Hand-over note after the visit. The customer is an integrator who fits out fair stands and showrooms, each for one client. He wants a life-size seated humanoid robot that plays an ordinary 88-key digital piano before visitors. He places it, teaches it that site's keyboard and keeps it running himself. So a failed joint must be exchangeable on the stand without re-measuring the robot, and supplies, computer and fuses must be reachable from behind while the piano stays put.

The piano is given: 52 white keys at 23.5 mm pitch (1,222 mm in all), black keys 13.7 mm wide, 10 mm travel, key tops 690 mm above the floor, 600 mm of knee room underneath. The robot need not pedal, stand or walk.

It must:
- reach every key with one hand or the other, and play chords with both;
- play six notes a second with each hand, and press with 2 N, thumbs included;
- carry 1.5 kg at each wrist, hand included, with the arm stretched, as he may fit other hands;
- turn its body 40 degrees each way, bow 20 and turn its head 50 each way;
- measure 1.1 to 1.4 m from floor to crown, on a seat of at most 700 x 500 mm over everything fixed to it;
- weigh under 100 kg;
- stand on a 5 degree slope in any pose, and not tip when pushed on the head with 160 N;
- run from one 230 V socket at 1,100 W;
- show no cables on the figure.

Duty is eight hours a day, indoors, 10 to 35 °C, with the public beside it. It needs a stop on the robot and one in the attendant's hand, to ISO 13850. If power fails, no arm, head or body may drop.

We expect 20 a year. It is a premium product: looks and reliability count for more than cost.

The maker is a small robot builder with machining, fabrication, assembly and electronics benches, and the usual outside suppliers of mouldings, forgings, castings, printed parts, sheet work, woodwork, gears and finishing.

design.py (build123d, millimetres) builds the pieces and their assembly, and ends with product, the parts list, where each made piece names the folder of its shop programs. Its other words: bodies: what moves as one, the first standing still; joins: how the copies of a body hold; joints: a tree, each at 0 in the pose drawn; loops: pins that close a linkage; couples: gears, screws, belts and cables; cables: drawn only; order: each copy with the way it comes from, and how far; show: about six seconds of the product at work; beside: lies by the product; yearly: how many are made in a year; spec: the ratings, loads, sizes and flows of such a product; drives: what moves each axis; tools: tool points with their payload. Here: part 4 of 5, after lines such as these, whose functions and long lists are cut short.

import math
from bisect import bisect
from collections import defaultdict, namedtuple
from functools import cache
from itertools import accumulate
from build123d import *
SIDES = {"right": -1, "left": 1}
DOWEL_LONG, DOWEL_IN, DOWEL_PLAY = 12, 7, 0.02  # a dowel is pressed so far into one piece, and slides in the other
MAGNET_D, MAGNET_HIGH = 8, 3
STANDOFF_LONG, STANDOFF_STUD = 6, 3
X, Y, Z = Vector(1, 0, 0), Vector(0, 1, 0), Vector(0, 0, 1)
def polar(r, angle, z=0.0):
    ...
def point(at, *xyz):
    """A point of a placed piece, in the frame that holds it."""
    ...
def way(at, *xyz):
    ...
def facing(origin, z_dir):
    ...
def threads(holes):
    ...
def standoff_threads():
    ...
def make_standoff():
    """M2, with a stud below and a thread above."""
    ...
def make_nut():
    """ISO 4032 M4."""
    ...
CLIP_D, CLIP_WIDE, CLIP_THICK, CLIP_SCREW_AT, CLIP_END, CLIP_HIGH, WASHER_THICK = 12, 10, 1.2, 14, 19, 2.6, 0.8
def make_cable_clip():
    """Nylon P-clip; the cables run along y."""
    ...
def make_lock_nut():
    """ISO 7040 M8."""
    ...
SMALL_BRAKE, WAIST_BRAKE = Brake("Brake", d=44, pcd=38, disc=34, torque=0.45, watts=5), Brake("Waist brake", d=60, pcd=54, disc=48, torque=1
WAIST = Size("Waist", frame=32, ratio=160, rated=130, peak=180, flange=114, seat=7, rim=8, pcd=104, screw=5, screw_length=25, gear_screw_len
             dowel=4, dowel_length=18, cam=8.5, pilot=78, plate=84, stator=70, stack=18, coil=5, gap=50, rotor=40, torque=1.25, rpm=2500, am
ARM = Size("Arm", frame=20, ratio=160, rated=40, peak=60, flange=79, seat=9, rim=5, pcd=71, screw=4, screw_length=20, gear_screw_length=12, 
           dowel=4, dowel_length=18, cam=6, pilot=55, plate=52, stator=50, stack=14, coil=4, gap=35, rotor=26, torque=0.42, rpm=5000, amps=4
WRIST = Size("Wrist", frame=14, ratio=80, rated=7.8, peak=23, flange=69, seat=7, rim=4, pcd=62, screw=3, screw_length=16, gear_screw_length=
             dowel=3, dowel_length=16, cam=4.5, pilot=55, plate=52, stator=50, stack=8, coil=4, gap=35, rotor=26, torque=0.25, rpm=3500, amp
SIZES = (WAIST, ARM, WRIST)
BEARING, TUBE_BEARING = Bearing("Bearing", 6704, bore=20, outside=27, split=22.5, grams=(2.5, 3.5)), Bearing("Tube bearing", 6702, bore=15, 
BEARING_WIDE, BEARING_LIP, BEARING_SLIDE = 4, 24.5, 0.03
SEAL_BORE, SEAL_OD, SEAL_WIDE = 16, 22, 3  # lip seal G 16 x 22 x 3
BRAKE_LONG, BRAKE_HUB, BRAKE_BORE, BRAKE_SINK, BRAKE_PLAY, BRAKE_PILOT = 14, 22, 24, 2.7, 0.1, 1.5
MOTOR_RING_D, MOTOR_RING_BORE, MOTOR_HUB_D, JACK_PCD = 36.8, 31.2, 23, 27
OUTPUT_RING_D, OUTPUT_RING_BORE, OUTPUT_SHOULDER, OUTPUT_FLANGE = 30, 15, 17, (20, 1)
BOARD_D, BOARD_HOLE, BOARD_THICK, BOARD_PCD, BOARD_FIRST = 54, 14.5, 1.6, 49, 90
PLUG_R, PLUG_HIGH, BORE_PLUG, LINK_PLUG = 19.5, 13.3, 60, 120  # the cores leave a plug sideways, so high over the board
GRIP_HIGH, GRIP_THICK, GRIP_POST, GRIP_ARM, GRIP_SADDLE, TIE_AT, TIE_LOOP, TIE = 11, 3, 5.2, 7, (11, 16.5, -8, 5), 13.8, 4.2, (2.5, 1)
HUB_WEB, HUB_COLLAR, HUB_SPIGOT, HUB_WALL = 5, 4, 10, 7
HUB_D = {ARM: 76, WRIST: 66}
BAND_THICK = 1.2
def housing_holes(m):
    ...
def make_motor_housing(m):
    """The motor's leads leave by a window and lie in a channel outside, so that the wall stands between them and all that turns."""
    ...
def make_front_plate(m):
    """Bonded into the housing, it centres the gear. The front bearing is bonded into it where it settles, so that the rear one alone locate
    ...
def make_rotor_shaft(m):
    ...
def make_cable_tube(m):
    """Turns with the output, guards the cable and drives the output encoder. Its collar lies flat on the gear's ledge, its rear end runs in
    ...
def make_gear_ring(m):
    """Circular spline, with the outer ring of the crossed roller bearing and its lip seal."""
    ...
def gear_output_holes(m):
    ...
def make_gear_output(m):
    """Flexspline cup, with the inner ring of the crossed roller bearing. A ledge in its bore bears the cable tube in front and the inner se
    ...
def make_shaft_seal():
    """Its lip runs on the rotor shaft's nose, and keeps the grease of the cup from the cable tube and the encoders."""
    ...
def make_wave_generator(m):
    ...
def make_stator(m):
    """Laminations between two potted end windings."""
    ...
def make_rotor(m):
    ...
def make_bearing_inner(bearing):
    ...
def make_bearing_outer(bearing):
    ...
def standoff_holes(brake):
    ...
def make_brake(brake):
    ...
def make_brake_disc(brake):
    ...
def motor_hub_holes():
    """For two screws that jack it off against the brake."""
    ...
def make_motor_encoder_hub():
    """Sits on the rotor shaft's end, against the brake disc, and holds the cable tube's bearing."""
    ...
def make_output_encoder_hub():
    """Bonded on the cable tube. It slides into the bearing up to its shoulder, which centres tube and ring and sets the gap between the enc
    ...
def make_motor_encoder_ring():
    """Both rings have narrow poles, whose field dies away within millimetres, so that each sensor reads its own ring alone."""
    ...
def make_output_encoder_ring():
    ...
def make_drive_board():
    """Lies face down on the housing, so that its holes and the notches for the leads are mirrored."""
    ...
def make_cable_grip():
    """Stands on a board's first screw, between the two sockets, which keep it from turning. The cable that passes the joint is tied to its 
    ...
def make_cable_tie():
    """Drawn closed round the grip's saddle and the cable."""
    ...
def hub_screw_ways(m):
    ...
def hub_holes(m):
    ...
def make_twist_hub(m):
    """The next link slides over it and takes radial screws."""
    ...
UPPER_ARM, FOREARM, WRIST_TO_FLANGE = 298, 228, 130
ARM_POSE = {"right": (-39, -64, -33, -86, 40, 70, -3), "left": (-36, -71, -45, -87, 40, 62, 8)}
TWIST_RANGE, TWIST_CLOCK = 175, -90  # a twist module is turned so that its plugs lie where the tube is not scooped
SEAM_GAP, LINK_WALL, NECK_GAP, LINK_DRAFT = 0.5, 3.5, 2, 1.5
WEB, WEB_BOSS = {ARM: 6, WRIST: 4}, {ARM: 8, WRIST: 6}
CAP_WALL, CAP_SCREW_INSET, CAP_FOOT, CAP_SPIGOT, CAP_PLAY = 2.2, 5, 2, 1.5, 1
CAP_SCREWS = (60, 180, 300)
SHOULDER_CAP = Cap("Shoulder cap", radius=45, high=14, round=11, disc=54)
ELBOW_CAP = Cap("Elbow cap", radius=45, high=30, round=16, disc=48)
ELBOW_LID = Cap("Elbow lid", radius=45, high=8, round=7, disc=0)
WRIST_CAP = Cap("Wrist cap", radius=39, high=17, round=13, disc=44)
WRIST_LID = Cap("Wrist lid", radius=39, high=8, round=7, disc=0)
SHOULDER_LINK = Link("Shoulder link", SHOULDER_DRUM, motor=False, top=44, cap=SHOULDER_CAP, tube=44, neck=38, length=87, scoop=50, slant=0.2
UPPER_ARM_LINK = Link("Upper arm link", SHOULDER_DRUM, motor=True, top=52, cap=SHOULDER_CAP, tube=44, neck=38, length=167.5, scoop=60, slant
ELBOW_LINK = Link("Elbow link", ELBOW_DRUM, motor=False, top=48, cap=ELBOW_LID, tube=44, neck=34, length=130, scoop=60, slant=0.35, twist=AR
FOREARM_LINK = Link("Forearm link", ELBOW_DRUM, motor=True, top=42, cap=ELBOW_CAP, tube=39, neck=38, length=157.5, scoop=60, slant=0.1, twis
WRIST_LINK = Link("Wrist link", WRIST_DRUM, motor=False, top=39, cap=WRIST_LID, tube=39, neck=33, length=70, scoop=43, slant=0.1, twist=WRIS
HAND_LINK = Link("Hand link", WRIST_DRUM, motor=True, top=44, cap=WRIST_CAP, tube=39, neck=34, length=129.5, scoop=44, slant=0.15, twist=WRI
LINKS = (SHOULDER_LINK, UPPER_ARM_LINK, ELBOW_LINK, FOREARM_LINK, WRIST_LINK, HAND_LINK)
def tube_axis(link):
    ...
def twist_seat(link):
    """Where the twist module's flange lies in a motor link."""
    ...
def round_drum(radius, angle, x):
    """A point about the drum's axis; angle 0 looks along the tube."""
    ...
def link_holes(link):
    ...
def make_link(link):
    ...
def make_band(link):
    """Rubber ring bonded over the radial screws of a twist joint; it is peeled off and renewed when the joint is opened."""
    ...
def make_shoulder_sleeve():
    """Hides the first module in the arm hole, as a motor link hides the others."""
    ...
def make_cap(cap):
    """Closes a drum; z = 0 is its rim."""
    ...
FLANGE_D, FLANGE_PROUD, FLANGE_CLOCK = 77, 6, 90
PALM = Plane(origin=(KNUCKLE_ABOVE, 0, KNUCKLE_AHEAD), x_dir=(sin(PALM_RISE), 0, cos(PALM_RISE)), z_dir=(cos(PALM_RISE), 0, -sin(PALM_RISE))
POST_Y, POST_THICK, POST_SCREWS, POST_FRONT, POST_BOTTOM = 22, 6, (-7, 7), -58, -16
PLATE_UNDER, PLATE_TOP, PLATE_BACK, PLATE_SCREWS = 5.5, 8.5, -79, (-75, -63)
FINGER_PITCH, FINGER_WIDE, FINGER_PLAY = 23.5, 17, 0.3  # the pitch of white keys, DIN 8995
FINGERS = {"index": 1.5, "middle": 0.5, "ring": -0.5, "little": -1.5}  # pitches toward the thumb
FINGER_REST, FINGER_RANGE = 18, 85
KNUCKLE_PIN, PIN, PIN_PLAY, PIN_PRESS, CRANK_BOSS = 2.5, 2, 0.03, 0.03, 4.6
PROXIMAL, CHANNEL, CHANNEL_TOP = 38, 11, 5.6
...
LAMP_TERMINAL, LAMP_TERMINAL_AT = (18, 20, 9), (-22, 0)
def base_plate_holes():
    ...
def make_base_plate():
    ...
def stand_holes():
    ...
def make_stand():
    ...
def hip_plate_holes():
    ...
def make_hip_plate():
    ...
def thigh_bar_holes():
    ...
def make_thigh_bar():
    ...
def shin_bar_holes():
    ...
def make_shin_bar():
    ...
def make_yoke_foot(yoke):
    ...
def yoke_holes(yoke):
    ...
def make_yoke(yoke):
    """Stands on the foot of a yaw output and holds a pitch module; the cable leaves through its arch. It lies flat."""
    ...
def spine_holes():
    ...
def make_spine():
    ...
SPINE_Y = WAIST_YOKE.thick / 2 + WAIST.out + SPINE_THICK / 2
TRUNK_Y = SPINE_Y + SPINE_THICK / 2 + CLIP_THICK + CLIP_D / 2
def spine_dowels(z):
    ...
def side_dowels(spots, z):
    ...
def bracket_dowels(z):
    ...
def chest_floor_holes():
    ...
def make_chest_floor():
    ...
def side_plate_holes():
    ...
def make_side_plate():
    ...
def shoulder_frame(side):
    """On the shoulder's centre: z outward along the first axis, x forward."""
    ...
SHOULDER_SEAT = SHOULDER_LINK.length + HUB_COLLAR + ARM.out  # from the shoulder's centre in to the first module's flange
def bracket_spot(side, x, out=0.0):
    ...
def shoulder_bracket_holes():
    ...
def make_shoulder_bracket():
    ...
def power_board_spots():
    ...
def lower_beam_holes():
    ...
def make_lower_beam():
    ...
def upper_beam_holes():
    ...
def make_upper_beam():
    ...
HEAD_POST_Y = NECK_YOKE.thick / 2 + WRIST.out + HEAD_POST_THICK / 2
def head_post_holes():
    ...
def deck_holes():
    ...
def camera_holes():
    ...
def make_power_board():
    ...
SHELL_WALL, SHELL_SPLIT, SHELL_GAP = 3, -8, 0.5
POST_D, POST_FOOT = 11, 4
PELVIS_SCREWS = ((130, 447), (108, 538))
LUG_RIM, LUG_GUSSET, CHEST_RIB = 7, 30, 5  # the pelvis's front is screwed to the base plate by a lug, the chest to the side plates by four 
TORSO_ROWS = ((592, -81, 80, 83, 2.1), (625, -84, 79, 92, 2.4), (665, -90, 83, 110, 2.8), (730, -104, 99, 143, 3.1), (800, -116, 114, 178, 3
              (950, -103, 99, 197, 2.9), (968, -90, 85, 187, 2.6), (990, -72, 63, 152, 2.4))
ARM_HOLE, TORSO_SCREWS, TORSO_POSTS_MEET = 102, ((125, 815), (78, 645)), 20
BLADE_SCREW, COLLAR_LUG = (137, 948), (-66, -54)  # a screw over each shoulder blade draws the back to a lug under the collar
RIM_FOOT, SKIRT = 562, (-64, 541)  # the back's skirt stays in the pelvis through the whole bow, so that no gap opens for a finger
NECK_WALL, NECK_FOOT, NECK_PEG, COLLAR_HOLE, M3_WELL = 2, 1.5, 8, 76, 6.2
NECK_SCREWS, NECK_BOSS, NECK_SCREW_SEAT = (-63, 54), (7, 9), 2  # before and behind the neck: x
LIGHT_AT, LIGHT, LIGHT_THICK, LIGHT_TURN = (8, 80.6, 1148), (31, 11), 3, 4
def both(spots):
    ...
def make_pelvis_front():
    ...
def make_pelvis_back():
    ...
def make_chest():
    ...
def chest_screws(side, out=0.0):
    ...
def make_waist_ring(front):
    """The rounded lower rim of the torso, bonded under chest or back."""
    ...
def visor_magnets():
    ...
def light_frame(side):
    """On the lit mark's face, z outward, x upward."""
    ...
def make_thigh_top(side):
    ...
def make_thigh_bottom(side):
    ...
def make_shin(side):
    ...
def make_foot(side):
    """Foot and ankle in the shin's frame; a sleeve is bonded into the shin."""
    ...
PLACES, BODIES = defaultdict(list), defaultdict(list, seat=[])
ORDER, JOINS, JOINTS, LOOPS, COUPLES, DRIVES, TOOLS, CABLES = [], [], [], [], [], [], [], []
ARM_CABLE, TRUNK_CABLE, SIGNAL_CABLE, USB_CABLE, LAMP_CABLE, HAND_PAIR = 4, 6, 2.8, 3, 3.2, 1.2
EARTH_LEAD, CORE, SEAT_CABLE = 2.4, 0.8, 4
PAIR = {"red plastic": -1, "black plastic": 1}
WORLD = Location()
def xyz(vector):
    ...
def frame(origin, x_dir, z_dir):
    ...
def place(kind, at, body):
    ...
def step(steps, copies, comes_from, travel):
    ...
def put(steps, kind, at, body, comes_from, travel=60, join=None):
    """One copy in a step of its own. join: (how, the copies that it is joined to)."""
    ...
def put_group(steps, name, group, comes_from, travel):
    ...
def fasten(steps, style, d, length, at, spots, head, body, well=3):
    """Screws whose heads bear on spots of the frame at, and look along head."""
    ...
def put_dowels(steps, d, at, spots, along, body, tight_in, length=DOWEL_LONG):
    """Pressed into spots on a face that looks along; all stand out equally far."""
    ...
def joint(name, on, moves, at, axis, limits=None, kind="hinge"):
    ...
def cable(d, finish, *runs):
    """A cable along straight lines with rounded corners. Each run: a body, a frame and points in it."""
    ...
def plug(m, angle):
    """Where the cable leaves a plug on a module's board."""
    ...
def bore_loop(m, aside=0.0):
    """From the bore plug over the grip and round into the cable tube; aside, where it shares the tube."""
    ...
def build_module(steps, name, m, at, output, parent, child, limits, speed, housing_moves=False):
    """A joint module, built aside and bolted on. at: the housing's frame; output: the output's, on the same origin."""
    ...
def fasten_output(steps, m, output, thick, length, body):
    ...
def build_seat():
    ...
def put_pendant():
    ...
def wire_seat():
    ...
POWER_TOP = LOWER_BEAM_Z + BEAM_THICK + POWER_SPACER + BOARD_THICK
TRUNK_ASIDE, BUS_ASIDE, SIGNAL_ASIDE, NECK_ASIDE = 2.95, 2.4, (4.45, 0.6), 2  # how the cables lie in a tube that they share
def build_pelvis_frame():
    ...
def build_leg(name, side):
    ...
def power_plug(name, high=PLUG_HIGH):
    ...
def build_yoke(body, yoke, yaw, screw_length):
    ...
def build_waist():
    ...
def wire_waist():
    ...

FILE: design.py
def build_torso():
    cage, floor, beam = [], Pos(0, 0, FLOOR_Z), Pos(0, 0, LOWER_BEAM_Z)
    edges = lambda z: [(x, s * SIDE_PLATE_Y, z) for x in EDGE_SCREWS for s in (-1, 1)]
    plate = put(cage, "Chest floor", floor, "torso", Z)
    put_dowels(cage, FRAME_DOWEL, floor, spine_dowels(0), -Z, "torso", plate)
    put_dowels(cage, FRAME_DOWEL, floor, side_dowels(FLOOR_DOWELS, BEAM_THICK), Z, "torso", plate)
    for side in (-1, 1):
        put(cage, "Side plate", floor * frame((0, side * SIDE_PLATE_Y + FRAME_THICK / 2, BEAM_THICK), X, -Y), "torso", Z, 20)
    fasten(cage, "Cap", 5, 20, floor, edges(0), -Z, "torso")
    put_group(ORDER, "chest cage", cage, Z, 30)
    fasten(ORDER, "Sunk", 6, 20, floor, [(x, SPINE_Y, BEAM_THICK) for x in SPINE_SCREWS], Z, "torso")
    at = floor * Pos(*COMPUTER.at[0], BEAM_THICK) * Rot(0, 0, 90)
    put(ORDER, COMPUTER.name, at, "torso", Z, 170)
    fasten(ORDER, "Cap", 4, 8, at, unit_screws(COMPUTER), Z, "torso")
    cable(ARM_CABLE, "blue plastic", ("torso", at, (0, 0, COMPUTER.size[2]), (0, 0, POWER_TOP - BOARD_THICK - at.position.Z)))

    girdle = []
    plate = put(girdle, "Lower beam", beam, "torso", Z)
    put_dowels(girdle, FRAME_DOWEL, beam, side_dowels(BEAM_DOWELS, 0), -Z, "torso", plate)
    put_dowels(girdle, FRAME_DOWEL, beam, bracket_dowels(BEAM_THICK), Z, "torso", plate)
    for side in (-1, 1):
        axis = way(shoulder_frame(side), Z)
        put(girdle, "Shoulder bracket", frame(point(shoulder_frame(side), 0, 0, -SHOULDER_SEAT - BRACKET_THICK), Z.cross(axis), axis), "torso", Z, 20)
        fasten(girdle, "Cap", 5, 20, beam, [(*bracket_spot(side, x), 0) for x in BRACKET_FOOT_SCREWS], -Z, "torso")
    put_group(ORDER, "shoulder girdle", girdle, Z, 30)
    fasten(ORDER, "Cap", 5, 20, beam, edges(BEAM_THICK), Z, "torso")
    step(ORDER, [place("Board spacer", beam * Pos(x, y, BEAM_THICK), "torso") for x, y in power_board_spots()], Z, 10)
    put(ORDER, "Power board", Pos(0, 0, POWER_TOP - BOARD_THICK), "torso", Z, 100)
    fasten(ORDER, "Cap", 3, 14, WORLD, [(x, y, POWER_TOP) for x, y in power_board_spots()], Z, "torso")
    put(ORDER, "Upper beam", Pos(0, 0, UPPER_BEAM_Z), "torso", Z, 20)
    fasten(ORDER, "Sunk", 5, 16, WORLD, [(*bracket_spot(s, x), UPPER_BEAM_Z + BEAM_THICK) for x in BRACKET_TOP_SCREWS for s in (-1, 1)], Z, "torso")


def put_torso_shell(kind, end, **way_out):
    half = []
    shell = put(half, kind, WORLD, "torso", Z)
    put(half, f"Waist rim {end}", WORLD, "torso", -Z, 20, ("glue", shell))
    ORDER.extend([{"group": end, "steps": half}, {"put": [f"@{end}"], **way_out}])


def close_chest():
    """With arms and head in place, the chest tilts forward off the shoulders and lifts out of the pelvis."""
    put_torso_shell("Chest", "front", turn={"at": [CHEST_X, 0, RIM_FOOT], "axis": [0, 1, 0], "angle": 13}, path=[[6, 0, 26], [120, 0, 0]])
    for side in (-1, 1):
        fasten(ORDER, "Cap", 4, 12, WORLD, chest_screws(side, CHEST_RIB), Y * side, "torso")


def close_back():
    """The two backs go on last and come off first: the pelvis's slides off, then the torso's, and computer and power board lie open."""
    put_torso_shell("Back", "back", path=[[-200, 0, 0]])
    fasten(ORDER, "Cap", 4, 12, WORLD, [(-CHEST_X - POST_FOOT, s * SIDE_PLATE_Y, BACK_SCREW_Z) for s in (-1, 1)], -X, "torso")
    fasten(ORDER, "Tapping", 2.9, 13, WORLD, [(TORSO_POSTS_MEET - POST_FOOT, y, z) for y, z in both(TORSO_SCREWS)], -X, "torso")
    fasten(ORDER, "Tapping", 2.9, 13, WORLD, [(COLLAR_LUG[0] - POST_FOOT, y, z) for y, z in both([BLADE_SCREW])], -X, "torso", 30)
    put(ORDER, "Pelvis back", WORLD, "seat", -X, 160)
    fasten(ORDER, "Cap", 4, 12, WORLD, [(BASE_X[0] - POST_FOOT, s * BASE_EDGE_SCREW, SEAT_TOP + BASE_THICK / 2) for s in (-1, 1)], -X, "seat")
    fasten(ORDER, "Tapping", 2.9, 13, WORLD, [(SHELL_SPLIT - POST_FOOT, y, z) for y, z in both(PELVIS_SCREWS)], -X, "seat")


# ---- neck and head


def put_over_yoke(kind, drop, travel):
    """Down over the yoke's ring, back along its stem, and down into place."""
    ORDER.append({"put": [place(kind, WORLD, "torso")], "path": [xyz(Z * drop), xyz(X * NOD_AHEAD), xyz(Z * travel)]})


def build_head():
    m, beam, axis = WRIST, UPPER_BEAM_Z + BEAM_THICK, Pos(NECK_X + NOD_AHEAD, 0, NECK_Z)
    yaw, pitch = Pos(NECK_X, 0, beam), axis * frame((0, NECK_YOKE.thick / 2, 0), -X, Y)
    output, deck = frame(pitch.position, Z, Y), Pos(NECK_X, 0, NECK_Z + DECK_Z)
    build_module(ORDER, "neck yaw", m, yaw, yaw, "torso", "neck", (-60, 60), 120)
    build_yoke("neck", NECK_YOKE, yaw, 12)
    put_over_yoke("Collar", 60, 190)
    fasten(ORDER, "Cap", 3, 10, WORLD, [(x, y, beam + POST_FOOT) for x, y in COLLAR_SCREWS], Z, "torso")
    put_over_yoke("Neck cover", NECK_PEG + 1, 150)
    fasten(ORDER, "Tapping", 2.2, 9.5, WORLD, [(x, 0, TORSO_ROWS[-1][0] + NECK_SCREW_SEAT) for x in NECK_SCREWS], Z, "torso")
    build_module(ORDER, "neck pitch", m, pitch, output, "neck", "head", (-25, 25), 120)
    put(ORDER, "Head post", axis * frame((0, HEAD_POST_Y + HEAD_POST_THICK / 2, 0), X, -Y), "head", Y, 30)
    fasten_output(ORDER, m, output, HEAD_POST_THICK, 12, "head")
    top = []
    plate = put(top, "Head deck", deck, "head", Z)
    magnets = [put(top, "Magnet", deck * Pos(x, 0, DECK_THICK - MAGNET_HIGH), "head", Z, 10, ("glue", plate)) for x, _ in HELMET_SCREWS]
    put(top, "Camera", deck * Pos(CAMERA_X, 0, 0), "head", -Z, 20)
    lamps = deck * Pos(*LAMP_TERMINAL_AT, 0)
    put(top, "Lamp terminal", lamps, "head", -Z, 20, ("glue", plate))
    fasten(top, "Cap", 3, 10, deck, [(CAMERA_X, s * CAMERA_SCREWS, DECK_THICK) for s in (-1, 1)], Z, "head")
    put_group(ORDER, "head deck", top, Z, 40)
    fasten(ORDER, "Sunk", 3, 12, deck, [(x, HEAD_POST_Y, DECK_THICK) for x in DECK_SCREWS], Z, "head")
    for name, side in SIDES.items():
        half, light, out = [], light_frame(side) * Pos(0, 0, -LIGHT_THICK), way(light_frame(side), Z)
        helmet = put(half, f"{name.capitalize()} helmet", WORLD, "head", Z)
        guide = put(half, "Light guide", light, "head", out, 10, ("glue", helmet))
        put(half, "Light strip", light * Pos(0, 0, -2), "head", -out, 10, ("glue", guide))
        put_group(ORDER, f"{name} helmet", half, Y * side, 100)
        fasten(ORDER, "Cap", 3, 10, deck, [(x, side * y, DECK_THICK + POST_FOOT) for x, y in HELMET_SCREWS], Z, "head")
        for finish, s in PAIR.items():
            cable(CORE, finish, ("head", light, (2 * s, 0, -2), (2 * s, 0, -14)), ("head", lamps, *[(-5, side * y, 2 * s - LAMP_TERMINAL[2] / 2) for y in (42, LAMP_TERMINAL[1] / 2)]))
    face = []
    visor = put(face, "Visor", WORLD, "head", Z)
    for spot, mate in zip(visor_magnets(), magnets):
        JOINS.append([put(face, "Magnet", Pos(spot), "head", -Z, 10, ("glue", visor)), mate, "magnet"])
    put_group(ORDER, "visor", face, (X + Z).normalized(), 150)

    start, end = power_plug("neck"), point(yaw, plug(m, LINK_PLUG))
    cable(ARM_CABLE, "grey plastic", ("torso", WORLD, start, (end.X, end.Y, start.Z), end))
    (x, y, _), arch, end = polar(NECK_ASIDE, BORE_PLUG), m.out + NECK_YOKE.arch[1] - 4.5, point(pitch, plug(m, LINK_PLUG))
    cable(ARM_CABLE, "grey plastic", ("torso", yaw, *bore_loop(m, NECK_ASIDE)), ("neck", yaw, (x, y, arch), (x, -25, arch), (x, -25, 84)), ("neck", WORLD, end - Z * 34, end))
    window, feed = -NOD_AHEAD / 2, point(lamps, 0, 0, -LAMP_TERMINAL[2])
    cable(LAMP_CABLE, "grey plastic", ("neck", pitch, *bore_loop(m, NECK_ASIDE)), ("head", axis, (-x, 43, y), (window, 43, 48), (window, 18, 48)), ("head", WORLD, feed - Z * 20, feed))
    port, socket = Vector(0, -45, FLOOR_Z + BEAM_THICK + COMPUTER.size[2]), point(deck, CAMERA_X - CAMERA[0] / 2, 34, -CAMERA[2] / 2)
    cable(USB_CABLE, "black rubber", ("torso", WORLD, port, port + Z * 25, (0, -TRUNK_Y, LOWER_BEAM_Z - 30), (0, -TRUNK_Y, POWER_TOP + 25), (NECK_X - x, -y, POWER_TOP + 25), (NECK_X - x, -y, beam)),
          ("neck", yaw, (-x, -y, arch - 4.5), (-x, -30, arch - 4.5), (-x, -30, 92)), ("neck", axis, (x, -48, -24), (x, -48, -y), (x, 0, -y)),
          ("head", axis, (x, 48, -y), (x - NOD_AHEAD, 48, 55)), ("head", WORLD, socket + Vector(-20, 10, 0), socket - X * 9, socket))


# ---- arms

ARM_AXES = ("shoulder pitch", "shoulder roll", "upper arm twist", "elbow", "forearm twist", "wrist bend", "hand twist")
SPEED = {ARM: 180, WRIST: 240}
HAND_SOCKETS_X, HAND_PLUG_Z = HAND_BOARD_AT - HAND_BOARD[0] / 2, PLATE_TOP + HAND_SPACER + HAND_BOARD_THICK + 1


def put_cap(steps, link, at, body):
    lid = at * frame((link.top, 0, 0), Z, X)
    put(steps, link.cap.name, lid, body, way(lid, Z), 30)
    fasten(steps, "Cap", 2, 6, lid, [polar(link.cap.radius - CAP_SCREW_INSET, a, CAP_FOOT) for a in CAP_SCREWS], Z, body, link.cap.high + 20)


def web_link_cable(link):
    """Corners from the twist hub, past the scoop and through the window in the web, to the drum's bore."""
    drum, m, c = link.drum, link.drum.module, tube_axis(link)
    window, scoop = Vector(m.out + 5, 0, (m.hub / 2 + drum.radius - LINK_WALL) / 2), Vector(NECK_GAP + LINK_WALL, 0, link.scoop + 9)
    on_line = lambda x: window + (scoop - window) * ((x - window.X) / (scoop.X - window.X))
    return [(c, 0, link.length), on_line(c), on_line(m.out + 14), (m.out + 14, 0, 0)]


def twist_frame(link):
    return Pos(tube_axis(link), 0, twist_seat(link)) * Rot(0, 0, TWIST_CLOCK)


def motor_link_cable(link):
    """Corners from the drum's link plug, along its motor and up the tube to the next module's."""
    m, end = link.drum.module, point(twist_frame(link), plug(link.twist, LINK_PLUG))
    start, over = round_drum(PLUG_R, LINK_PLUG - 180, -plug(m, 0).Z), math.sqrt((m.pilot / 2 + 3) ** 2 - end.Y**2)
    return [start, (start.X, end.Y, over), (end.X, end.Y, over), end]


def build_arm(name, side):
    angles = [side * a for a in ARM_POSE[name]]
    joints = [f"{name} {axis}" for axis in ARM_AXES]
    bodies = ["torso", *(f"{name} {link.name.lower()}" for link in LINKS), f"{name} hand"]
    centre = shoulder_frame(side)
    twist = centre * Pos(0, 0, -SHOULDER_SEAT) * Rot(0, 0, 90 - 90 * side)
    feed = plug(ARM, LINK_PLUG)
    cable(ARM_CABLE, "grey plastic", ("torso", WORLD, power_plug(name)), ("torso", twist, feed - Z * 22, feed))
    open_drum = None
    for k, (web, motor, span) in enumerate(zip(LINKS[::2], LINKS[1::2], (UPPER_ARM, FOREARM, WRIST_TO_FLANGE))):
        (before, first, second), m, drum = bodies[2 * k : 2 * k + 3], web.twist, web.drum
        turn, bend = angles[2 * k : 2 * k + 2]
        centre = centre * Rot(0, 0, turn)
        hub = centre * Pos(0, 0, -web.length - HUB_COLLAR)
        output, along = hub * Pos(0, 0, -m.out), way(centre, Z)
        build_module(ORDER, joints[2 * k], m, twist, output, before, first, (-TWIST_RANGE - turn, TWIST_RANGE - turn), SPEED[m])
        if open_drum:
            put_cap(ORDER, *open_drum)
        else:
            put(ORDER, "Shoulder sleeve", twist, before, along, 50, ("glue", f"Shoulder bracket-{len(PLACES['Shoulder sleeve']) + 1}"))
        put(ORDER, f"{m.name} twist hub", hub, first, along, 20)
        fasten_output(ORDER, m, output, HUB_WEB, 12, first)
        web_at = centre * Pos(drum.seam, 0, 0) * Rot(0, 180, 0)
        casting = put(ORDER, web.name, web_at, first, along, 40)
        for w in hub_screw_ways(m):
            fasten(ORDER, "Sunk", 3, 10, hub, [w * (web.tube - BAND_THICK) + Z * (HUB_COLLAR + HUB_SPIGOT / 2)], w, first)
        band = place(f"{m.name} band", hub * Pos(0, 0, HUB_COLLAR + 0.4), first)
        ORDER.append({"put": [band], "in_place": "opened"})
        JOINS.append([band, casting, "glue"])

        centre, half = centre * Rot(bend, 0, 0), []
        motor_at = centre * Pos(drum.seam, 0, 0)
        module, output = motor_at * frame((0, 0, 0), -Z, -X), web_at * frame((0, 0, 0), Z, X)
        put(half, motor.name, motor_at, second, Z)
        build_module(half, joints[2 * k + 1], drum.module, module, output, first, second, (-drum.fold - bend, drum.fold - bend), SPEED[drum.module], True)
        put_group(ORDER, second, half, way(centre, X), 45)
        fasten_output(ORDER, drum.module, output, WEB_BOSS[drum.module], 2 * WEB_BOSS[drum.module], first)
        put_cap(ORDER, web, web_at, first)
        open_drum = motor, motor_at, second  # until the next module's cable is plugged in

        cable(ARM_CABLE, "grey plastic", (before, twist, *bore_loop(m)), (first, web_at, *web_link_cable(web)), (second, module, *bore_loop(drum.module)[::-1]))
        cable(ARM_CABLE, "grey plastic", (second, motor_at, *motor_link_cable(motor)))
        twist, centre = motor_at * twist_frame(motor), centre * Pos(0, 0, span)

    flange = centre * Rot(0, 0, angles[6])
    output = flange * Pos(0, 0, -WRIST.out) * Rot(0, 0, FLANGE_CLOCK)
    build_module(ORDER, joints[6], WRIST, twist, output, *bodies[6:], (-TWIST_RANGE - angles[6], TWIST_RANGE - angles[6]), SPEED[WRIST])
    put_cap(ORDER, *open_drum)
    build_hand(name, side, flange, output, bodies[7])
    cable(ARM_CABLE, "grey plastic", (bodies[6], twist, *bore_loop(WRIST)), (bodies[7], flange, (0, 0, 0), (0, 0, FLANGE_PROUD + 6)),
          (bodies[7], flange * PALM, *[(x, HAND_PLUG_Y, HAND_PLUG_Z) for x in (-70, HAND_SOCKETS_X)]))
    TOOLS.append({"on": f"Hand flange-{len(PLACES['Hand flange'])}", "at": xyz(point(flange, 0, 0, FLANGE_PROUD)), "payload_kg": 1.5})


# ---- hands


def build_actuator(steps, kind, name, holder, lever, tail, crank, axis, comes_from):
    """A screw actuator from a pin on the holder to a crank pin on the lever."""
    along = (crank - tail).normalized()
    pair = place(kind, frame(tail, along, along.cross(axis)), f"{name} actuator"), place(f"{kind} rod", frame(crank, along, along.cross(axis)), f"{name} rod")
    step(steps, pair, comes_from, 30)
    joint(f"{name} actuator", holder, f"{name} actuator", tail, axis)
    joint(f"{name} rod", f"{name} actuator", f"{name} rod", tail, along, kind="slide")
    LOOPS.append({"between": [f"{name} rod", lever], "at": xyz(crank), "axis": xyz(axis)})
    return pair


def to_socket(y, run):
    return [(HAND_SOCKETS_X - run, y, HAND_PLUG_Z), (HAND_SOCKETS_X, y, HAND_PLUG_Z)]


def hand_lead(beside, *runs):
    """Two twisted pairs side by side: supply and RS-485."""
    for finish, s in PAIR.items():
        shift = Pos(beside.normalized() * (s * 0.55 * HAND_PAIR))
        cable(HAND_PAIR, finish, *[(body, shift * at, *points) for body, at, *points in runs])


def put_pin(steps, length, middle, axis, body, tight_in):
    put(steps, f"Pin {PIN}x{length}", facing(middle - axis * (length / 2), axis), body, axis, 20, ("press", tight_in))


def build_finger(steps, name, kind, palm, y, hand):
    parts, tip, link, axis = [], f"{name} tip", f"{name} link", way(palm, Y)
    first = palm * Pos(0, y, 0) * Rot(0, FINGER_REST, 0)
    second = first * Pos(PROXIMAL, 0, 0) * Rot(0, curl(FINGER_REST), 0)
    in_plane = lambda at, p: point(at, p.X, 0, p.Y)
    anchor, heel, crank = in_plane(palm * Pos(0, y, 0), polar(ANCHOR, ANCHOR_ANGLE)), in_plane(second, polar(HEEL, HEEL_ANGLE)), in_plane(first, crank_pin())
    distal, pad = put(parts, kind, second, tip, Z), second * pad_seat(DISTAL_SCALE[kind])
    put(parts, "Finger pad", pad, tip, way(pad, -Z), 10, ("glue", distal))
    put(parts, "Curl link", frame(anchor - axis * (CURL_LINK_THICK / 2), heel - anchor, axis), link, (anchor - heel).normalized(), 15)
    put_pin(parts, 10, heel, axis, tip, distal)
    proximal = put(parts, "Finger segment", first, name, way(first, Z), 25)
    put_pin(parts, 16, second.position, axis, name, proximal)
    by = build_actuator(parts, "Finger actuator", name, hand, name, point(palm, TAIL[0], y, TAIL[1]), crank, axis, way(palm, -Z))
    put_pin(parts, 16, crank, axis, name, proximal)
    put_group(steps, name, parts, way(palm, -Z), 30)
    joint(name, hand, name, first.position, axis, (-FINGER_REST, FINGER_RANGE - FINGER_REST))
    joint(tip, name, tip, second.position, axis)
    joint(link, hand, link, anchor, axis)
    LOOPS.append({"between": [link, tip], "at": xyz(heel), "axis": xyz(axis)})
    DRIVES.append({"joint": name, "by": list(by), "rated": 0.3, "peak": 1.3, "speed": 400})
    socket, level = FINGER_SOCKETS[round(y / FINGER_PITCH + 1.5)], TAIL[1] + FINGER_ACTUATOR.top - 3.5
    hand_lead(axis, (f"{name} actuator", palm, (TAIL[0] + ACTUATOR_FROM, y, level)), (hand, palm, (HAND_SOCKETS_X - 16, y, level), *to_socket(socket, 16)))

def build_thumb(name, side, palm, hand):
    t, (x, y, z), swing, flex = -side, THUMB_ROOT, f"{name} thumb swing", f"{name} thumb"
    root, out = palm * Pos(x, t * y, z) * Rot(0, THUMB_DROP, 0) * Rot(90 + 90 * side, 0, 0), way(palm, Y * t)
    face = (x, t * (POST_Y - POST_THICK / 2), z)
    servo = place("Thumb servo", palm * frame(face, X, Y * t), hand), place("Thumb servo shaft", frame(point(palm, face), way(root, X), out), swing)
    step(ORDER, servo, way(palm, -Z), 30)
    fasten(ORDER, "Sunk", 2, 10, palm, [(x + s * SERVO_SCREWS, t * (POST_Y + POST_THICK / 2), z) for s in (-1, 1)], Y * t, hand)
    parts, tube = [], root * SPLAYED
    hinge, axis = tube * Pos(*THUMB_HINGE, 0), way(tube, -Z)
    crank, tail = point(hinge, thumb_crank_pin()), point(tube, *THUMB_TAIL, 0)
    tip, pad = put(parts, f"{name.capitalize()} thumb tip", hinge, flex, Z), hinge * thumb_pad_seat(side)
    put(parts, "Finger pad", pad, flex, way(pad, -Z), 10, ("glue", tip))
    by = build_actuator(parts, "Thumb actuator", flex, swing, flex, tail, crank, axis, way(tube, -X))
    put_pin(parts, 10, crank, axis, flex, tip)
    thumb = put(parts, "Thumb segment", root, swing, way(tube, -X), 80)
    put(parts, "Thumb hub", root * frame((0, THUMB_BOSS, 0), X, Y), swing, -out, 15, ("glue", thumb))
    put_pin(parts, 16, hinge.position, axis, swing, thumb)
    put_pin(parts, 16, tail, axis, swing, thumb)
    put_group(ORDER, flex, parts, out, 20)
    fasten(ORDER, "Set", 3, 5, root, [(-SERVO_FLAT - 5, THUMB_BOSS + THUMB_HUB_LONG / 2, 0)], -X, swing)
    joint(swing, hand, swing, root.position, way(palm, Y), (-THUMB_LIFT, THUMB_RANGE - THUMB_LIFT))
    joint(flex, swing, flex, hinge.position, axis, (0, THUMB_RANGE))
    DRIVES.extend([{"joint": swing, "by": list(servo), "rated": 0.3, "peak": 1.2, "speed": 250}, {"joint": flex, "by": list(by), "rated": 0.3, "peak": 1.2, "speed": 250}])
    up_the_bay = lambda s: [(x - 1, s * 12.6, HAND_PLUG_Z), *to_socket(THUMB_SOCKETS[s], 8)]
    hand_lead(out, (hand, palm, (x - 1, -t * 12.6, z + SERVO_D / 2), *up_the_bay(-t)))
    loop = [(-42, t * 27, -17.5), (-45, t * 15.5, -17.5), (-61, t * 15.5, -17.5), (-61, t * 15.5, -4), (x - 1, t * 12.6, 4)]  # slack for the swing
    hand_lead(way(palm, 1, t, 1), (swing, tube, *[(THUMB_LEAD[0], out, 0) for out in (THUMB_TAIL[1] - ACTUATOR / 2, -20.5)]), (hand, palm, *loop, *up_the_bay(t)))


def build_hand(name, side, flange, output, hand):
    palm, wrist, fingers = flange * PALM, [], []
    up, axis = way(palm, Z), way(palm, Y)
    put(wrist, "Hand flange", flange, hand, Z)
    for s in (-1, 1):
        put(wrist, "Palm post", palm * frame((0, s * POST_Y + POST_THICK / 2, 0), X, -Y), hand, way(flange, Z), 20)
    fasten(wrist, "Sunk", 3, 12, flange, [(x, s * POST_Y, 0) for x in POST_SCREWS for s in (-1, 1)], -Z, hand)
    put_group(ORDER, f"{name} wrist flange", wrist, way(flange, Z), 20)
    fasten_output(ORDER, WRIST, output, FLANGE_PROUD, 12, hand)
    build_thumb(name, side, palm, hand)

    plate, anchor = put(fingers, "Palm frame", palm, hand, Z), polar(ANCHOR, ANCHOR_ANGLE)
    for finger, pitches in FINGERS.items():
        build_finger(fingers, f"{name} {finger}", "Little fingertip" if finger == "little" else "Fingertip", palm, -side * pitches * FINGER_PITCH, hand)
    for kind, x, z, half in (("Knuckle shaft", 0, 0, KNUCKLE_HALF), ("Anchor shaft", anchor.X, anchor.Y, KNUCKLE_HALF), ("Tail shaft", *TAIL, TAIL_HALF)):
        put(fingers, kind, palm * facing((x, -half, z), Y), hand, axis, 90, ("glue", plate))
    spots = [Vector(HAND_BOARD_AT, s * HAND_BOARD_SCREWS, PLATE_TOP) for s in (-1, 1)]
    step(fingers, [place("Hand spacer", palm * Pos(p), hand) for p in spots], up, 10)
    for s in (-1, 1):
        put(fingers, "Hand spacer", palm * Pos(HAND_BOARD_RESTS[0], s * HAND_BOARD_RESTS[1], PLATE_TOP), hand, up, 10, ("glue", plate))
        put(fingers, "Thermal pad", palm * Pos(THERMAL_PAD_AT[0], s * THERMAL_PAD_AT[1], PLATE_TOP), hand, up, 10, ("glue", plate))
    put(fingers, "Hand board", palm * Pos(HAND_BOARD_AT, 0, PLATE_TOP + HAND_SPACER), hand, up, 20)
    fasten(fingers, "Cap", 2, 6, palm, [p + Z * (HAND_SPACER + HAND_BOARD_THICK) for p in spots], Z, hand)
    put_group(ORDER, f"{name} fingers", fingers, up, 50)
    fasten(ORDER, "Cap", 2.5, 8, palm, [(x, s * POST_Y, PLATE_TOP) for x in PLATE_SCREWS for s in (-1, 1)], Z, hand)
    put(ORDER, "Hand back", palm, hand, way(flange, X), 50)
    for s in (-1, 1):
        fasten(ORDER, "Cap", 1.6, 8, palm, [palm_side(s * PALM_SIDE_SCREW[1])], Y * s, hand)
    put(ORDER, f"{name.capitalize()} palm cover", palm, hand, -up, 50)
    fasten(ORDER, "Tapping", 2.2, 9.5, palm, [(x, y, PLATE_UNDER - PALM_FOOT) for x, y in PALM_SCREWS], -Z, hand, 40)


build_seat()
wire_seat()
build_pelvis_frame()
for name, side in SIDES.items():
    build_leg(name, side)
build_waist()
wire_waist()
build_torso()
for name, side in SIDES.items():
    build_arm(name, side)
build_head()
close_chest()
close_back()
put_pendant()


# ---------------------------------------------------------------- pieces

GUNMETAL, ALLOY, NYLON, STEEL = "#6b676c paint", "aluminium 6061-T6", "PA12", "mild steel S235"
PIECES = {}


def made(name, material, finish, holes=(), folder=None):
    PIECES[name] = {"folder": folder or name.lower().replace(" ", "_"), "material": material, "finish": finish, **({"threads": threads(holes)} if threads(holes) else {})}


def bought(name, sold_as, material, finish, grams, holes=()):
    PIECES[name] = {"bought": sold_as, "material": material, "finish": finish, "grams": grams, **({"threads": threads(holes)} if holes else {})}


def list_modules():
    grams = {WAIST: (675, 350, 260, 235, 62), ARM: (240, 150, 80, 105, 30), WRIST: (175, 82, 27, 68, 17)}
    for m in SIZES:
        gear = f"strain wave reducer size {m.frame}, {m.ratio}:1, hollow, with crossed roller bearing and seal, {m.rated} N m rated, {m.peak} N m peak"
        motor = f"frameless brushless motor {m.stator} x {m.stack}, 48 V, {m.torque} N m and {m.amps} A rated, {m.rpm} rpm, six PTFE leads of {m.lead}"
        made(f"{m.name} motor housing", ALLOY, "black anodised", housing_holes(m))
        made(f"{m.name} rotor shaft", "stainless steel 303", "stainless steel")
        made(f"{m.name} cable tube", ALLOY, "aluminium")
        made(f"{m.name} front plate", ALLOY, "aluminium", folder="waist_front_plate" if m is WAIST else "front_plate")
        bought(f"{m.name} gear ring", gear, "steel", "steel", grams[m][0])
        bought(f"{m.name} flexspline", gear, "steel", "steel", grams[m][1], gear_output_holes(m))
        bought(f"{m.name} wave generator", gear, "steel", "steel", grams[m][2])
        bought(f"{m.name} stator", motor, "steel", "copper", grams[m][3])
        bought(f"{m.name} rotor", motor, "steel", "nickel", grams[m][4])
    for m in HUB_D:
        made(f"{m.name} twist hub", ALLOY, "aluminium", hub_holes(m))
        made(f"{m.name} band", "rubber", "#77747a rubber")
    for bearing in (BEARING, TUBE_BEARING):
        for name, grams in zip(("inner", "outer"), bearing.grams):
            bought(f"{bearing.name} {name} ring", f"sealed ball bearing {bearing.code}{' C3' * (bearing is BEARING)}, {bearing.bore} x {bearing.outside} x {BEARING_WIDE}", "steel", "steel", grams)
    bought("Shaft seal", f"lip seal G {SEAL_BORE} x {SEAL_OD} x {SEAL_WIDE}, NBR", "rubber NBR", "black rubber", 1.3)
    for brake, magnet, disc in ((SMALL_BRAKE, 85, 12), (WAIST_BRAKE, 180, 22)):
        sold_as = f"spring-applied holding brake {brake.d} x {BRAKE_LONG}, 24 V {brake.watts} W, {brake.torque} N m"
        bought(brake.name, sold_as, "steel", "blackened steel", magnet, standoff_holes(brake))
        bought(f"{brake.name} disc", sold_as, "steel", "steel", disc)
    made("Motor encoder hub", ALLOY, "aluminium", motor_hub_holes())
    made("Output encoder hub", "stainless steel 303", "stainless steel")
    bought("Motor encoder ring", f"encoder magnet ring {MOTOR_RING_D} x {MOTOR_RING_BORE} on a steel back, 10 pole pairs like the motor, for an off-axis angle sensor", "steel", "black rubber", 5.5)
    bought("Output encoder ring", f"nonius encoder magnet disc {OUTPUT_RING_D} x {OUTPUT_RING_BORE} on a steel back, 32 and 31 pole pairs, absolute over one turn", "steel", "black rubber", 5)
    bought("Standoff", f"hexagon standoff M2 x {STANDOFF_LONG}, male and female, brass", "brass", "brass", 0.65)
    PIECES["Standoff"]["threads"] = standoff_threads()
    made("Cable grip", NYLON, "black plastic")
    bought("Cable tie", f"nylon cable tie {TIE[0]} wide", "PA6", "black plastic", 0.15)
    PIECES["Cable tie"]["flexible"] = True
    for d, length in sorted({(m.dowel, length) for m in SIZES for length in (DOWEL_LONG, m.dowel_length)}):
        bought(f"Dowel {d}x{length}", f"hardened dowel pin {d} m6 x {length}, ISO 8734", "hardened steel", "steel", round(0.0062 * d * d * length, 2))
    made("Drive board", "FR4", "green")


def list_arms_and_hands():
    for link in LINKS:
        made(link.name, "aluminium A356", GUNMETAL, link_holes(link))
        made(link.cap.name, NYLON, GUNMETAL)
    made("Hand flange", ALLOY, "aluminium")
    made("Palm post", ALLOY, "aluminium", palm_post_holes())
    made("Palm frame", ALLOY, "#77747a anodised", palm_frame_holes())
    made("Curl link", "stainless steel 304", "stainless steel")
    made("Finger pad", "rubber NBR", "light grey rubber")
    made("Hand board", "FR4", "green")
    made("Thumb segment", NYLON, GUNMETAL)
    for name in ("Knuckle shaft", "Anchor shaft", "Tail shaft"):
        made(name, "stainless steel 420", "stainless steel")
    for name in ("Shoulder sleeve", "Finger segment", *DISTAL_SCALE, "Hand back", "Right thumb tip", "Left thumb tip", "Right palm cover", "Left palm cover"):
        made(name, NYLON, GUNMETAL)
    made("Thumb hub", "stainless steel 303", "stainless steel", thumb_hub_holes())
    for unit in (FINGER_ACTUATOR, THUMB_ACTUATOR):
        sold_as = f"micro linear actuator 12 V, {unit.motor} a ball screw, with sensor and RS-485 driver, {unit.rating}, tail eye {unit.pin}"
        bought(unit.name, sold_as, "aluminium", "black anodised", unit.grams)
        bought(f"{unit.name} rod", sold_as, "steel", "steel", 3)
    servo = "coreless servo gear motor 16 mm, 12 V, planetary, output in two ball bearings, with encoder and RS-485 driver, 0.3 N m rated, 1.2 N m peak"
    bought("Thumb servo", servo, "steel", "black anodised", 32, servo_holes())
    bought("Thumb servo shaft", servo, "steel", "steel", 2)
    for length in (10, 16):
        bought(f"Pin {PIN}x{length}", f"hardened dowel pin {PIN} x {length}, knurled over 2 at one end", "hardened steel", "steel", round(0.0245 * length, 2))
    bought("Hand spacer", "nylon spacer 2.2 x 4 x 2", "PA6", "white plastic", 0.02)
    bought("Thermal pad", f"thermal gap pad of tacky putty, {THERMAL_PAD} x {THERMAL_PAD}, 2.5 thick as sold, 4.5 W/m K, insulating", "silicone", "grey rubber", 3)


def list_body():
    frames = {"Base plate": base_plate_holes(), "Waist stand": stand_holes(), "Hip plate": hip_plate_holes(), "Waist yoke": yoke_holes(WAIST_YOKE), "Neck yoke": yoke_holes(NECK_YOKE), "Waist yoke foot": (), "Neck yoke foot": (),
              "Spine": spine_holes(),
              "Chest floor": chest_floor_holes(), "Side plate": side_plate_holes(), "Lower beam": lower_beam_holes(), "Upper beam": upper_beam_holes(), "Shoulder bracket": shoulder_bracket_holes(),
              "Head post": head_post_holes(), "Head deck": deck_holes()}
    for name, holes in frames.items():
        made(name, ALLOY, "aluminium", holes)
    made("Thigh bar", ALLOY, "aluminium", thigh_bar_holes())
    made("Shin bar", ALLOY, "aluminium", shin_bar_holes())
    paired = [f"{side} {part}" for side in ("Right", "Left") for part in ("thigh bottom", "thigh top", "shin", "foot", "helmet")]
    for name in ("Pelvis front", "Pelvis back", "Chest", "Back", "Waist rim front", "Waist rim back", "Collar", *paired):
        made(name, NYLON, GUNMETAL)
    made("Neck cover", NYLON, "#7d7b7f paint")
    made("Visor", "resin", "#0c0d10 plastic")
    made("Light guide", "acrylic", "#4fc3cf plastic")
    made("Power board", "FR4", "green")
    bought("Light strip", "LED module 25 x 8 with current regulator, 48 V 0.2 W, turquoise", "FR4", "white plastic", 1)
    bought("Camera", "stereo depth camera 90 x 25 x 25, USB 3, 5 V 3.5 W", "aluminium", "black anodised", 75, camera_holes())
    bought("Lamp terminal", "push-in terminal block, two poles of three ways, with a self-resetting 0.5 A fuse for 60 V", "PA6", "grey plastic", 4)
    bought("Board spacer", "nylon spacer 3.2 x 6 x 6", "PA6", "white plastic", 0.15)
    PIECES.update({"Lock nut M8": {"bought": "ISO7040 M8"}, "Washer M4": {"bought": "ISO7089 M4"}, "Magnet": {"bought": f"MAGNET {MAGNET_D}x{MAGNET_HIGH}"}})
    bought("Cable clip", f"nylon P-clip {CLIP_D} mm, {CLIP_WIDE} wide, M4, black", "PA6", "black plastic", 0.75)
    PIECES["Cable clip"]["flexible"] = True


def list_seat():
    for name in SEAT_TUBES:
        made(name, STEEL, "black paint")
    made("Cross bar", STEEL, "black paint", cross_bar_holes())
    made("Ballast", STEEL, "black paint")
    made("Tray", STEEL, "black paint", tray_holes())
    made("Fascia", "aluminium 5052-H32", "black paint")
    for name in ("Seat top", "Seat back", "Seat front", "Seat side"):
        made(name, "plywood", "#0a0a0c paint")
    for unit in (*SEAT_UNITS, COMPUTER):
        bought(unit.name, unit.bought, "aluminium", unit.finish, unit.grams)
    stop = "emergency stop button 22 mm, latching, two opening contacts, 24 V 3 A"
    bought("Stop button", stop, "PA6", "red plastic", 20)
    bought("Stop contacts", stop, "PA6", "black plastic", 35)
    pendant = "stop pendant on a 5 m cord with M12 plug: emergency stop button with two opening contacts, and lit reset button"
    for name, finish, grams in (("Pendant", "yellow plastic", 190), ("Pendant stop button", "red plastic", 20), ("Reset button", "blue plastic", 10)):
        bought(name, pendant, "PA6", finish, grams)
    for name, sold_as in (("Pendant", "8 poles, A-coded"), ("Network", "Ethernet, 4 poles, D-coded")):
        bought(f"{name} socket", f"panel socket M12, {sold_as}, with screw terminals", "brass", "nickel", 18)
        PIECES[f"{name} socket"]["threads"] = socket_thread(True, 0, -SOCKET_TAIL)
    bought("Socket nut", "lock nut M16 x 1.5, 19 across flats, 3 thick", "brass", "nickel", 2.8)
    PIECES["Socket nut"]["threads"] = socket_thread(False, 0, -3)
    bought("Bolt sleeve", f"steel spacer {SLEEVE[0]} x {SLEEVE[1]} x {PANEL}", "steel", "zinc steel", 13.7)
    bought("Mains inlet", "mains inlet IEC 60320 C14 with switch and fuse, 250 V 10 A, snap-in", "PA6", "black plastic", 25)
    bought("Earth lug", "crimp ring terminal M4, 1.5-2.5 mm2", "copper", "tin", 0.74)
    bought("Lock washer", "spring lock washer M4, DIN 127 B, 4.1 x 7.6 x 0.9", "steel", "zinc steel", 0.19)
    PIECES["Nut M4"] = {"bought": "ISO4032 M4"}
    bought("Glide", "plug-in glide for square tube 25 x 2", "HDPE", "black plastic", 8)


def list_fasteners():
    """Cap screws are of class 12.9. Each machine screw but those of the earth is set with thread-locker."""
    standards = {"Cap screw": "ISO4762", "Sunk screw": "ISO10642", "Set screw": "ISO4026", "Tapping screw": "TAPPING"}
    for name in PLACES:
        style, _, size = name.rpartition(" ")
        if style in standards:
            PIECES[name] = {"bought": f"{standards[style]} {size}"}


list_modules()
list_arms_and_hands()
list_body()
list_seat()
list_fasteners()



MAIN_AXES = ["waist yaw", "waist pitch", "neck yaw", "neck pitch", *(f"{name} {axis}" for name in SIDES for axis in ARM_AXES)]
MIDDLE = (0, 1, 0, 8, 0.1, -10.5, -1.6, 8.1, 4.6, 8.4, -3.6, 1.2, 4.9, 2.6, -3.4, 0, -2.7, 3.9)
TREBLE = (-13, 4, -32, 10, 3.4, -23.2, 9.7, -13.1, -5.1, 53.5, 13.6, -2.2, -9.9, 3.8, 1.1, 11.5, 15.7, 6.5)
LEAP = (0, 0, 0, -8, 5, -10, 4, 13, 12, -3, -10, -4, 6, -3, -10, -11, 5, 9)
BASS = (13, 5, 32, 10, -0.3, 0.2, -0.1, 14.5, -3.2, -14.7, -12.3, -5.4, 23, 0.5, 4.8, -8, -34.2, -3.8)
APART = (0, 9, 0, 4, -10.5, -42.5, 8.8, 18.2, -0.2, 22.3, 17.2, 13.1, 36, -11.4, -20.1, -5.2, -14, -6.8)
LIFTED, STRUCK = -12, {"thumb": 3, "index": 9, "middle": 9, "ring": 9, "little": 12}


def beat(seconds, pose, right=(), left=(), thumbs=0):
    move = dict(zip(MAIN_AXES, pose))
    for name, down in zip(SIDES, (right, left)):
        move.update({f"{name} {finger}": STRUCK[finger] if finger in down else LIFTED for finger in FINGERS})
        move.update({f"{name} thumb swing": STRUCK["thumb"] if "thumb" in down else LIFTED + 4, f"{name} thumb": thumbs})
    return {"move": move, "seconds": seconds}


TRIAD, THIRD = ("thumb", "middle", "little"), ("index", "ring")
SHOW = [beat(0.3, MIDDLE, ["thumb"], ["little"]), beat(0.25, MIDDLE, ["index"], ["ring"]), beat(0.25, MIDDLE, ["middle"], ["middle"]), beat(0.25, MIDDLE, ["ring"], ["index"]),
        beat(0.25, MIDDLE, ["little"], ["thumb"]), beat(0.8, TREBLE, thumbs=8), beat(0.25, TREBLE, TRIAD, TRIAD), beat(0.3, TREBLE, THIRD, THIRD), beat(0.6, LEAP, thumbs=14), beat(0.6, BASS),
        beat(0.25, BASS, TRIAD, TRIAD), beat(0.3, BASS, THIRD, THIRD), beat(0.8, APART), beat(0.3, APART, TRIAD, TRIAD), beat(0.8, MIDDLE)]

if __name__ == "__main__":
    assembly = Compound(children=[
        *[at * make_seat_tube("Seat leg") for at in PLACES["Seat leg"]],  # Seat leg
        *[at * make_glide() for at in PLACES["Glide"]],  # Glide
        *[at * make_seat_tube("Seat long rail") for at in PLACES["Seat long rail"]],  # Seat long rail
        *[at * make_seat_tube("Seat short rail") for at in PLACES["Seat short rail"]],  # Seat short rail
        *[at * make_ballast() for at in PLACES["Ballast"]],  # Ballast
        *[at * make_tray() for at in PLACES["Tray"]],  # Tray
        *[at * make_cross_bar() for at in PLACES["Cross bar"]],  # Cross bar
        *[at * make_unit(SEAT_UNITS[0]) for at in PLACES["Drive supply"]],  # Drive supply
        *[at * make_unit(SEAT_UNITS[1]) for at in PLACES["Computer supply"]],  # Computer supply
        *[at * make_unit(SEAT_UNITS[2]) for at in PLACES["Safety relay"]],  # Safety relay
        *[at * make_unit(SEAT_UNITS[3]) for at in PLACES["Contactor"]],  # Contactor
        *[at * make_unit(SEAT_UNITS[4]) for at in PLACES["Braking resistor"]],  # Braking resistor
        *[at * make_unit(SEAT_UNITS[5]) for at in PLACES["Circuit breaker"]],  # Circuit breaker
        *[at * make_unit(SEAT_UNITS[6]) for at in PLACES["Inrush limiter"]],  # Inrush limiter
        *[at * make_earth_lug() for at in PLACES["Earth lug"]],  # Earth lug
        *[at * make_spacer(4.1, 7.6, LOCK_WASHER) for at in PLACES["Lock washer"]],  # Lock washer
        *[at * make_seat_top() for at in PLACES["Seat top"]],  # Seat top
        *[at * make_seat_panel(False) for at in PLACES["Seat front"]],  # Seat front
        *[at * make_seat_side() for at in PLACES["Seat side"]],  # Seat side
        *[at * make_spacer(*SLEEVE, PANEL) for at in PLACES["Bolt sleeve"]],  # Bolt sleeve
        *[at * make_seat_panel(True) for at in PLACES["Seat back"]],  # Seat back
        *[at * make_fascia() for at in PLACES["Fascia"]],  # Fascia
        *[at * make_stop_button() for at in PLACES["Stop button"]],  # Stop button
        *[at * make_stop_contacts() for at in PLACES["Stop contacts"]],  # Stop contacts
        *[at * make_inlet() for at in PLACES["Mains inlet"]],  # Mains inlet
        *[at * make_socket() for at in PLACES["Pendant socket"]],  # Pendant socket
        *[at * make_socket() for at in PLACES["Network socket"]],  # Network socket
        *[at * make_socket_nut() for at in PLACES["Socket nut"]],  # Socket nut
        *[at * make_pendant() for at in PLACES["Pendant"]],  # Pendant
        *[at * make_stop_button() for at in PLACES["Pendant stop button"]],  # Pendant stop button
        *[at * make_reset_button() for at in PLACES["Reset button"]],  # Reset button
        *[at * make_nut() for at in PLACES["Nut M4"]],  # Nut M4
        *[at * make_base_plate() for at in PLACES["Base plate"]],  # Base plate
        *[at * make_stand() for at in PLACES["Waist stand"]],  # Waist stand
        *[at * make_hip_plate() for at in PLACES["Hip plate"]],  # Hip plate
        *[at * make_thigh_bar() for at in PLACES["Thigh bar"]],  # Thigh bar
        *[at * make_thigh_bottom(-1) for at in PLACES["Right thigh bottom"]],  # Right thigh bottom
        *[at * make_shin_bar() for at in PLACES["Shin bar"]],  # Shin bar
        *[at * make_lock_nut() for at in PLACES["Lock nut M8"]],  # Lock nut M8
        *[at * make_thigh_top(-1) for at in PLACES["Right thigh top"]],  # Right thigh top
        *[at * make_shin(-1) for at in PLACES["Right shin"]],  # Right shin
        *[at * make_foot(-1) for at in PLACES["Right foot"]],  # Right foot
        *[at * make_thigh_bottom(1) for at in PLACES["Left thigh bottom"]],  # Left thigh bottom
        *[at * make_thigh_top(1) for at in PLACES["Left thigh top"]],  # Left thigh top
        *[at * make_shin(1) for at in PLACES["Left shin"]],  # Left shin
        *[at * make_foot(1) for at in PLACES["Left foot"]],  # Left foot
        *[at * make_motor_housing(WAIST) for at in PLACES["Waist motor housing"]],  # Waist motor housing
        *[at * make_bearing_inner(BEARING) for at in PLACES["Bearing inner ring"]],  # Bearing inner ring
        *[at * make_bearing_outer(BEARING) for at in PLACES["Bearing outer ring"]],  # Bearing outer ring
        *[at * make_stator(WAIST) for at in PLACES["Waist stator"]],  # Waist stator
        *[at * make_rotor_shaft(WAIST) for at in PLACES["Waist rotor shaft"]],  # Waist rotor shaft
        *[at * make_rotor(WAIST) for at in PLACES["Waist rotor"]],  # Waist rotor
        *[at * make_front_plate(WAIST) for at in PLACES["Waist front plate"]],  # Waist front plate
        *[at * make_gear_ring(WAIST) for at in PLACES["Waist gear ring"]],  # Waist gear ring
        *[at * make_gear_output(WAIST) for at in PLACES["Waist flexspline"]],  # Waist flexspline
        *[at * make_wave_generator(WAIST) for at in PLACES["Waist wave generator"]],  # Waist wave generator
        *[at * make_shaft_seal() for at in PLACES["Shaft seal"]],  # Shaft seal
        *[at * make_brake(WAIST_BRAKE) for at in PLACES["Waist brake"]],  # Waist brake
        *[at * make_brake_disc(WAIST_BRAKE) for at in PLACES["Waist brake disc"]],  # Waist brake disc
        *[at * make_brake(SMALL_BRAKE) for at in PLACES["Brake"]],  # Brake
        *[at * make_brake_disc(SMALL_BRAKE) for at in PLACES["Brake disc"]],  # Brake disc
        *[at * make_motor_encoder_hub() for at in PLACES["Motor encoder hub"]],  # Motor encoder hub
        *[at * make_motor_encoder_ring() for at in PLACES["Motor encoder ring"]],  # Motor encoder ring
        *[at * make_bearing_inner(TUBE_BEARING) for at in PLACES["Tube bearing inner ring"]],  # Tube bearing inner ring
        *[at * make_bearing_outer(TUBE_BEARING) for at in PLACES["Tube bearing outer ring"]],  # Tube bearing outer ring
        *[at * make_cable_tube(WAIST) for at in PLACES["Waist cable tube"]],  # Waist cable tube
        *[at * make_output_encoder_hub() for at in PLACES["Output encoder hub"]],  # Output encoder hub
        *[at * make_output_encoder_ring() for at in PLACES["Output encoder ring"]],  # Output encoder ring
        *[at * make_standoff() for at in PLACES["Standoff"]],  # Standoff
        *[at * make_drive_board() for at in PLACES["Drive board"]],  # Drive board
        *[at * make_cable_grip() for at in PLACES["Cable grip"]],  # Cable grip
        *[at * make_cable_tie() for at in PLACES["Cable tie"]],  # Cable tie
        *[at * make_yoke_foot(WAIST_YOKE) for at in PLACES["Waist yoke foot"]],  # Waist yoke foot
        *[at * make_yoke(WAIST_YOKE) for at in PLACES["Waist yoke"]],  # Waist yoke
        *[at * make_spine() for at in PLACES["Spine"]],  # Spine
        *[at * make_cable_clip() for at in PLACES["Cable clip"]],  # Cable clip
        *[at * make_spacer(4.3, 9, WASHER_THICK) for at in PLACES["Washer M4"]],  # Washer M4
        *[at * make_pelvis_front() for at in PLACES["Pelvis front"]],  # Pelvis front
        *[at * make_pelvis_back() for at in PLACES["Pelvis back"]],  # Pelvis back
        *[at * make_chest_floor() for at in PLACES["Chest floor"]],  # Chest floor
        *[at * make_side_plate() for at in PLACES["Side plate"]],  # Side plate
        *[at * make_unit(COMPUTER) for at in PLACES["Computer"]],  # Computer
        *[at * make_lower_beam() for at in PLACES["Lower beam"]],  # Lower beam
        *[at * make_shoulder_bracket() for at in PLACES["Shoulder bracket"]],  # Shoulder bracket
        *[at * make_spacer(3.2, 6, POWER_SPACER) for at in PLACES["Board spacer"]],  # Board spacer
        *[at * make_power_board() for at in PLACES["Power board"]],  # Power board
        *[at * make_upper_beam() for at in PLACES["Upper beam"]],  # Upper beam
        *[at * make_chest() for at in PLACES["Chest"]],  # Chest
        *[at * make_waist_ring(True) for at in PLACES["Waist rim front"]],  # Waist rim front
        *[at * make_motor_housing(ARM) for at in PLACES["Arm motor housing"]],  # Arm motor housing
        *[at * make_stator(ARM) for at in PLACES["Arm stator"]],  # Arm stator
        *[at * make_rotor_shaft(ARM) for at in PLACES["Arm rotor shaft"]],  # Arm rotor shaft
        *[at * make_rotor(ARM) for at in PLACES["Arm rotor"]],  # Arm rotor
        *[at * make_front_plate(ARM) for at in PLACES["Arm front plate"]],  # Arm front plate
        *[at * make_gear_ring(ARM) for at in PLACES["Arm gear ring"]],  # Arm gear ring
        *[at * make_gear_output(ARM) for at in PLACES["Arm flexspline"]],  # Arm flexspline
        *[at * make_wave_generator(ARM) for at in PLACES["Arm wave generator"]],  # Arm wave generator
        *[at * make_cable_tube(ARM) for at in PLACES["Arm cable tube"]],  # Arm cable tube
        *[at * make_shoulder_sleeve() for at in PLACES["Shoulder sleeve"]],  # Shoulder sleeve
        *[at * make_twist_hub(ARM) for at in PLACES["Arm twist hub"]],  # Arm twist hub
        *[at * make_link(SHOULDER_LINK) for at in PLACES["Shoulder link"]],  # Shoulder link
        *[at * make_band(ELBOW_LINK) for at in PLACES["Arm band"]],  # Arm band
        *[at * make_link(UPPER_ARM_LINK) for at in PLACES["Upper arm link"]],  # Upper arm link
        *[at * make_cap(SHOULDER_CAP) for at in PLACES["Shoulder cap"]],  # Shoulder cap
        *[at * make_link(ELBOW_LINK) for at in PLACES["Elbow link"]],  # Elbow link
        *[at * make_link(FOREARM_LINK) for at in PLACES["Forearm link"]],  # Forearm link
        *[at * make_cap(ELBOW_LID) for at in PLACES["Elbow lid"]],  # Elbow lid

        *[at * make_cap(ELBOW_CAP) for at in PLACES["Elbow cap"]],  # Elbow cap
        *[at * make_motor_housing(WRIST) for at in PLACES["Wrist motor housing"]],  # Wrist motor housing
        *[at * make_stator(WRIST) for at in PLACES["Wrist stator"]],  # Wrist stator
        *[at * make_rotor_shaft(WRIST) for at in PLACES["Wrist rotor shaft"]],  # Wrist rotor shaft
        *[at * make_rotor(WRIST) for at in PLACES["Wrist rotor"]],  # Wrist rotor
        *[at * make_front_plate(WRIST) for at in PLACES["Wrist front plate"]],  # Wrist front plate
        *[at * make_gear_ring(WRIST) for at in PLACES["Wrist gear ring"]],  # Wrist gear ring
        *[at * make_gear_output(WRIST) for at in PLACES["Wrist flexspline"]],  # Wrist flexspline
        *[at * make_wave_generator(WRIST) for at in PLACES["Wrist wave generator"]],  # Wrist wave generator
        *[at * make_cable_tube(WRIST) for at in PLACES["Wrist cable tube"]],  # Wrist cable tube
        *[at * make_twist_hub(WRIST) for at in PLACES["Wrist twist hub"]],  # Wrist twist hub
        *[at * make_link(WRIST_LINK) for at in PLACES["Wrist link"]],  # Wrist link
        *[at * make_band(WRIST_LINK) for at in PLACES["Wrist band"]],  # Wrist band
        *[at * make_link(HAND_LINK) for at in PLACES["Hand link"]],  # Hand link
        *[at * make_cap(WRIST_LID) for at in PLACES["Wrist lid"]],  # Wrist lid
        *[at * make_cap(WRIST_CAP) for at in PLACES["Wrist cap"]],  # Wrist cap
        *[at * make_hand_flange() for at in PLACES["Hand flange"]],  # Hand flange
        *[at * make_palm_post() for at in PLACES["Palm post"]],  # Palm post
        *[at * make_thumb_servo() for at in PLACES["Thumb servo"]],  # Thumb servo
        *[at * make_thumb_servo_shaft() for at in PLACES["Thumb servo shaft"]],  # Thumb servo shaft
        *[at * make_thumb_tip(-1) for at in PLACES["Right thumb tip"]],  # Right thumb tip
        *[at * make_pad() for at in PLACES["Finger pad"]],  # Finger pad
        *[at * make_actuator_case(THUMB_ACTUATOR) for at in PLACES["Thumb actuator"]],  # Thumb actuator
        *[at * make_actuator_rod(THUMB_ACTUATOR) for at in PLACES["Thumb actuator rod"]],  # Thumb actuator rod
        *[at * make_thumb() for at in PLACES["Thumb segment"]],  # Thumb segment
        *[at * make_thumb_hub() for at in PLACES["Thumb hub"]],  # Thumb hub
        *[at * make_palm_frame() for at in PLACES["Palm frame"]],  # Palm frame
        *[at * make_distal(DISTAL_SCALE["Fingertip"]) for at in PLACES["Fingertip"]],  # Fingertip
        *[at * make_curl_link() for at in PLACES["Curl link"]],  # Curl link
        *[at * make_proximal() for at in PLACES["Finger segment"]],  # Finger segment
        *[at * make_actuator_case(FINGER_ACTUATOR) for at in PLACES["Finger actuator"]],  # Finger actuator
        *[at * make_actuator_rod(FINGER_ACTUATOR) for at in PLACES["Finger actuator rod"]],  # Finger actuator rod
        *[at * make_distal(DISTAL_SCALE["Little fingertip"]) for at in PLACES["Little fingertip"]],  # Little fingertip
        *[at * make_shaft(2 * KNUCKLE_HALF) for at in PLACES["Knuckle shaft"]],  # Knuckle shaft
        *[at * make_shaft(2 * KNUCKLE_HALF) for at in PLACES["Anchor shaft"]],  # Anchor shaft
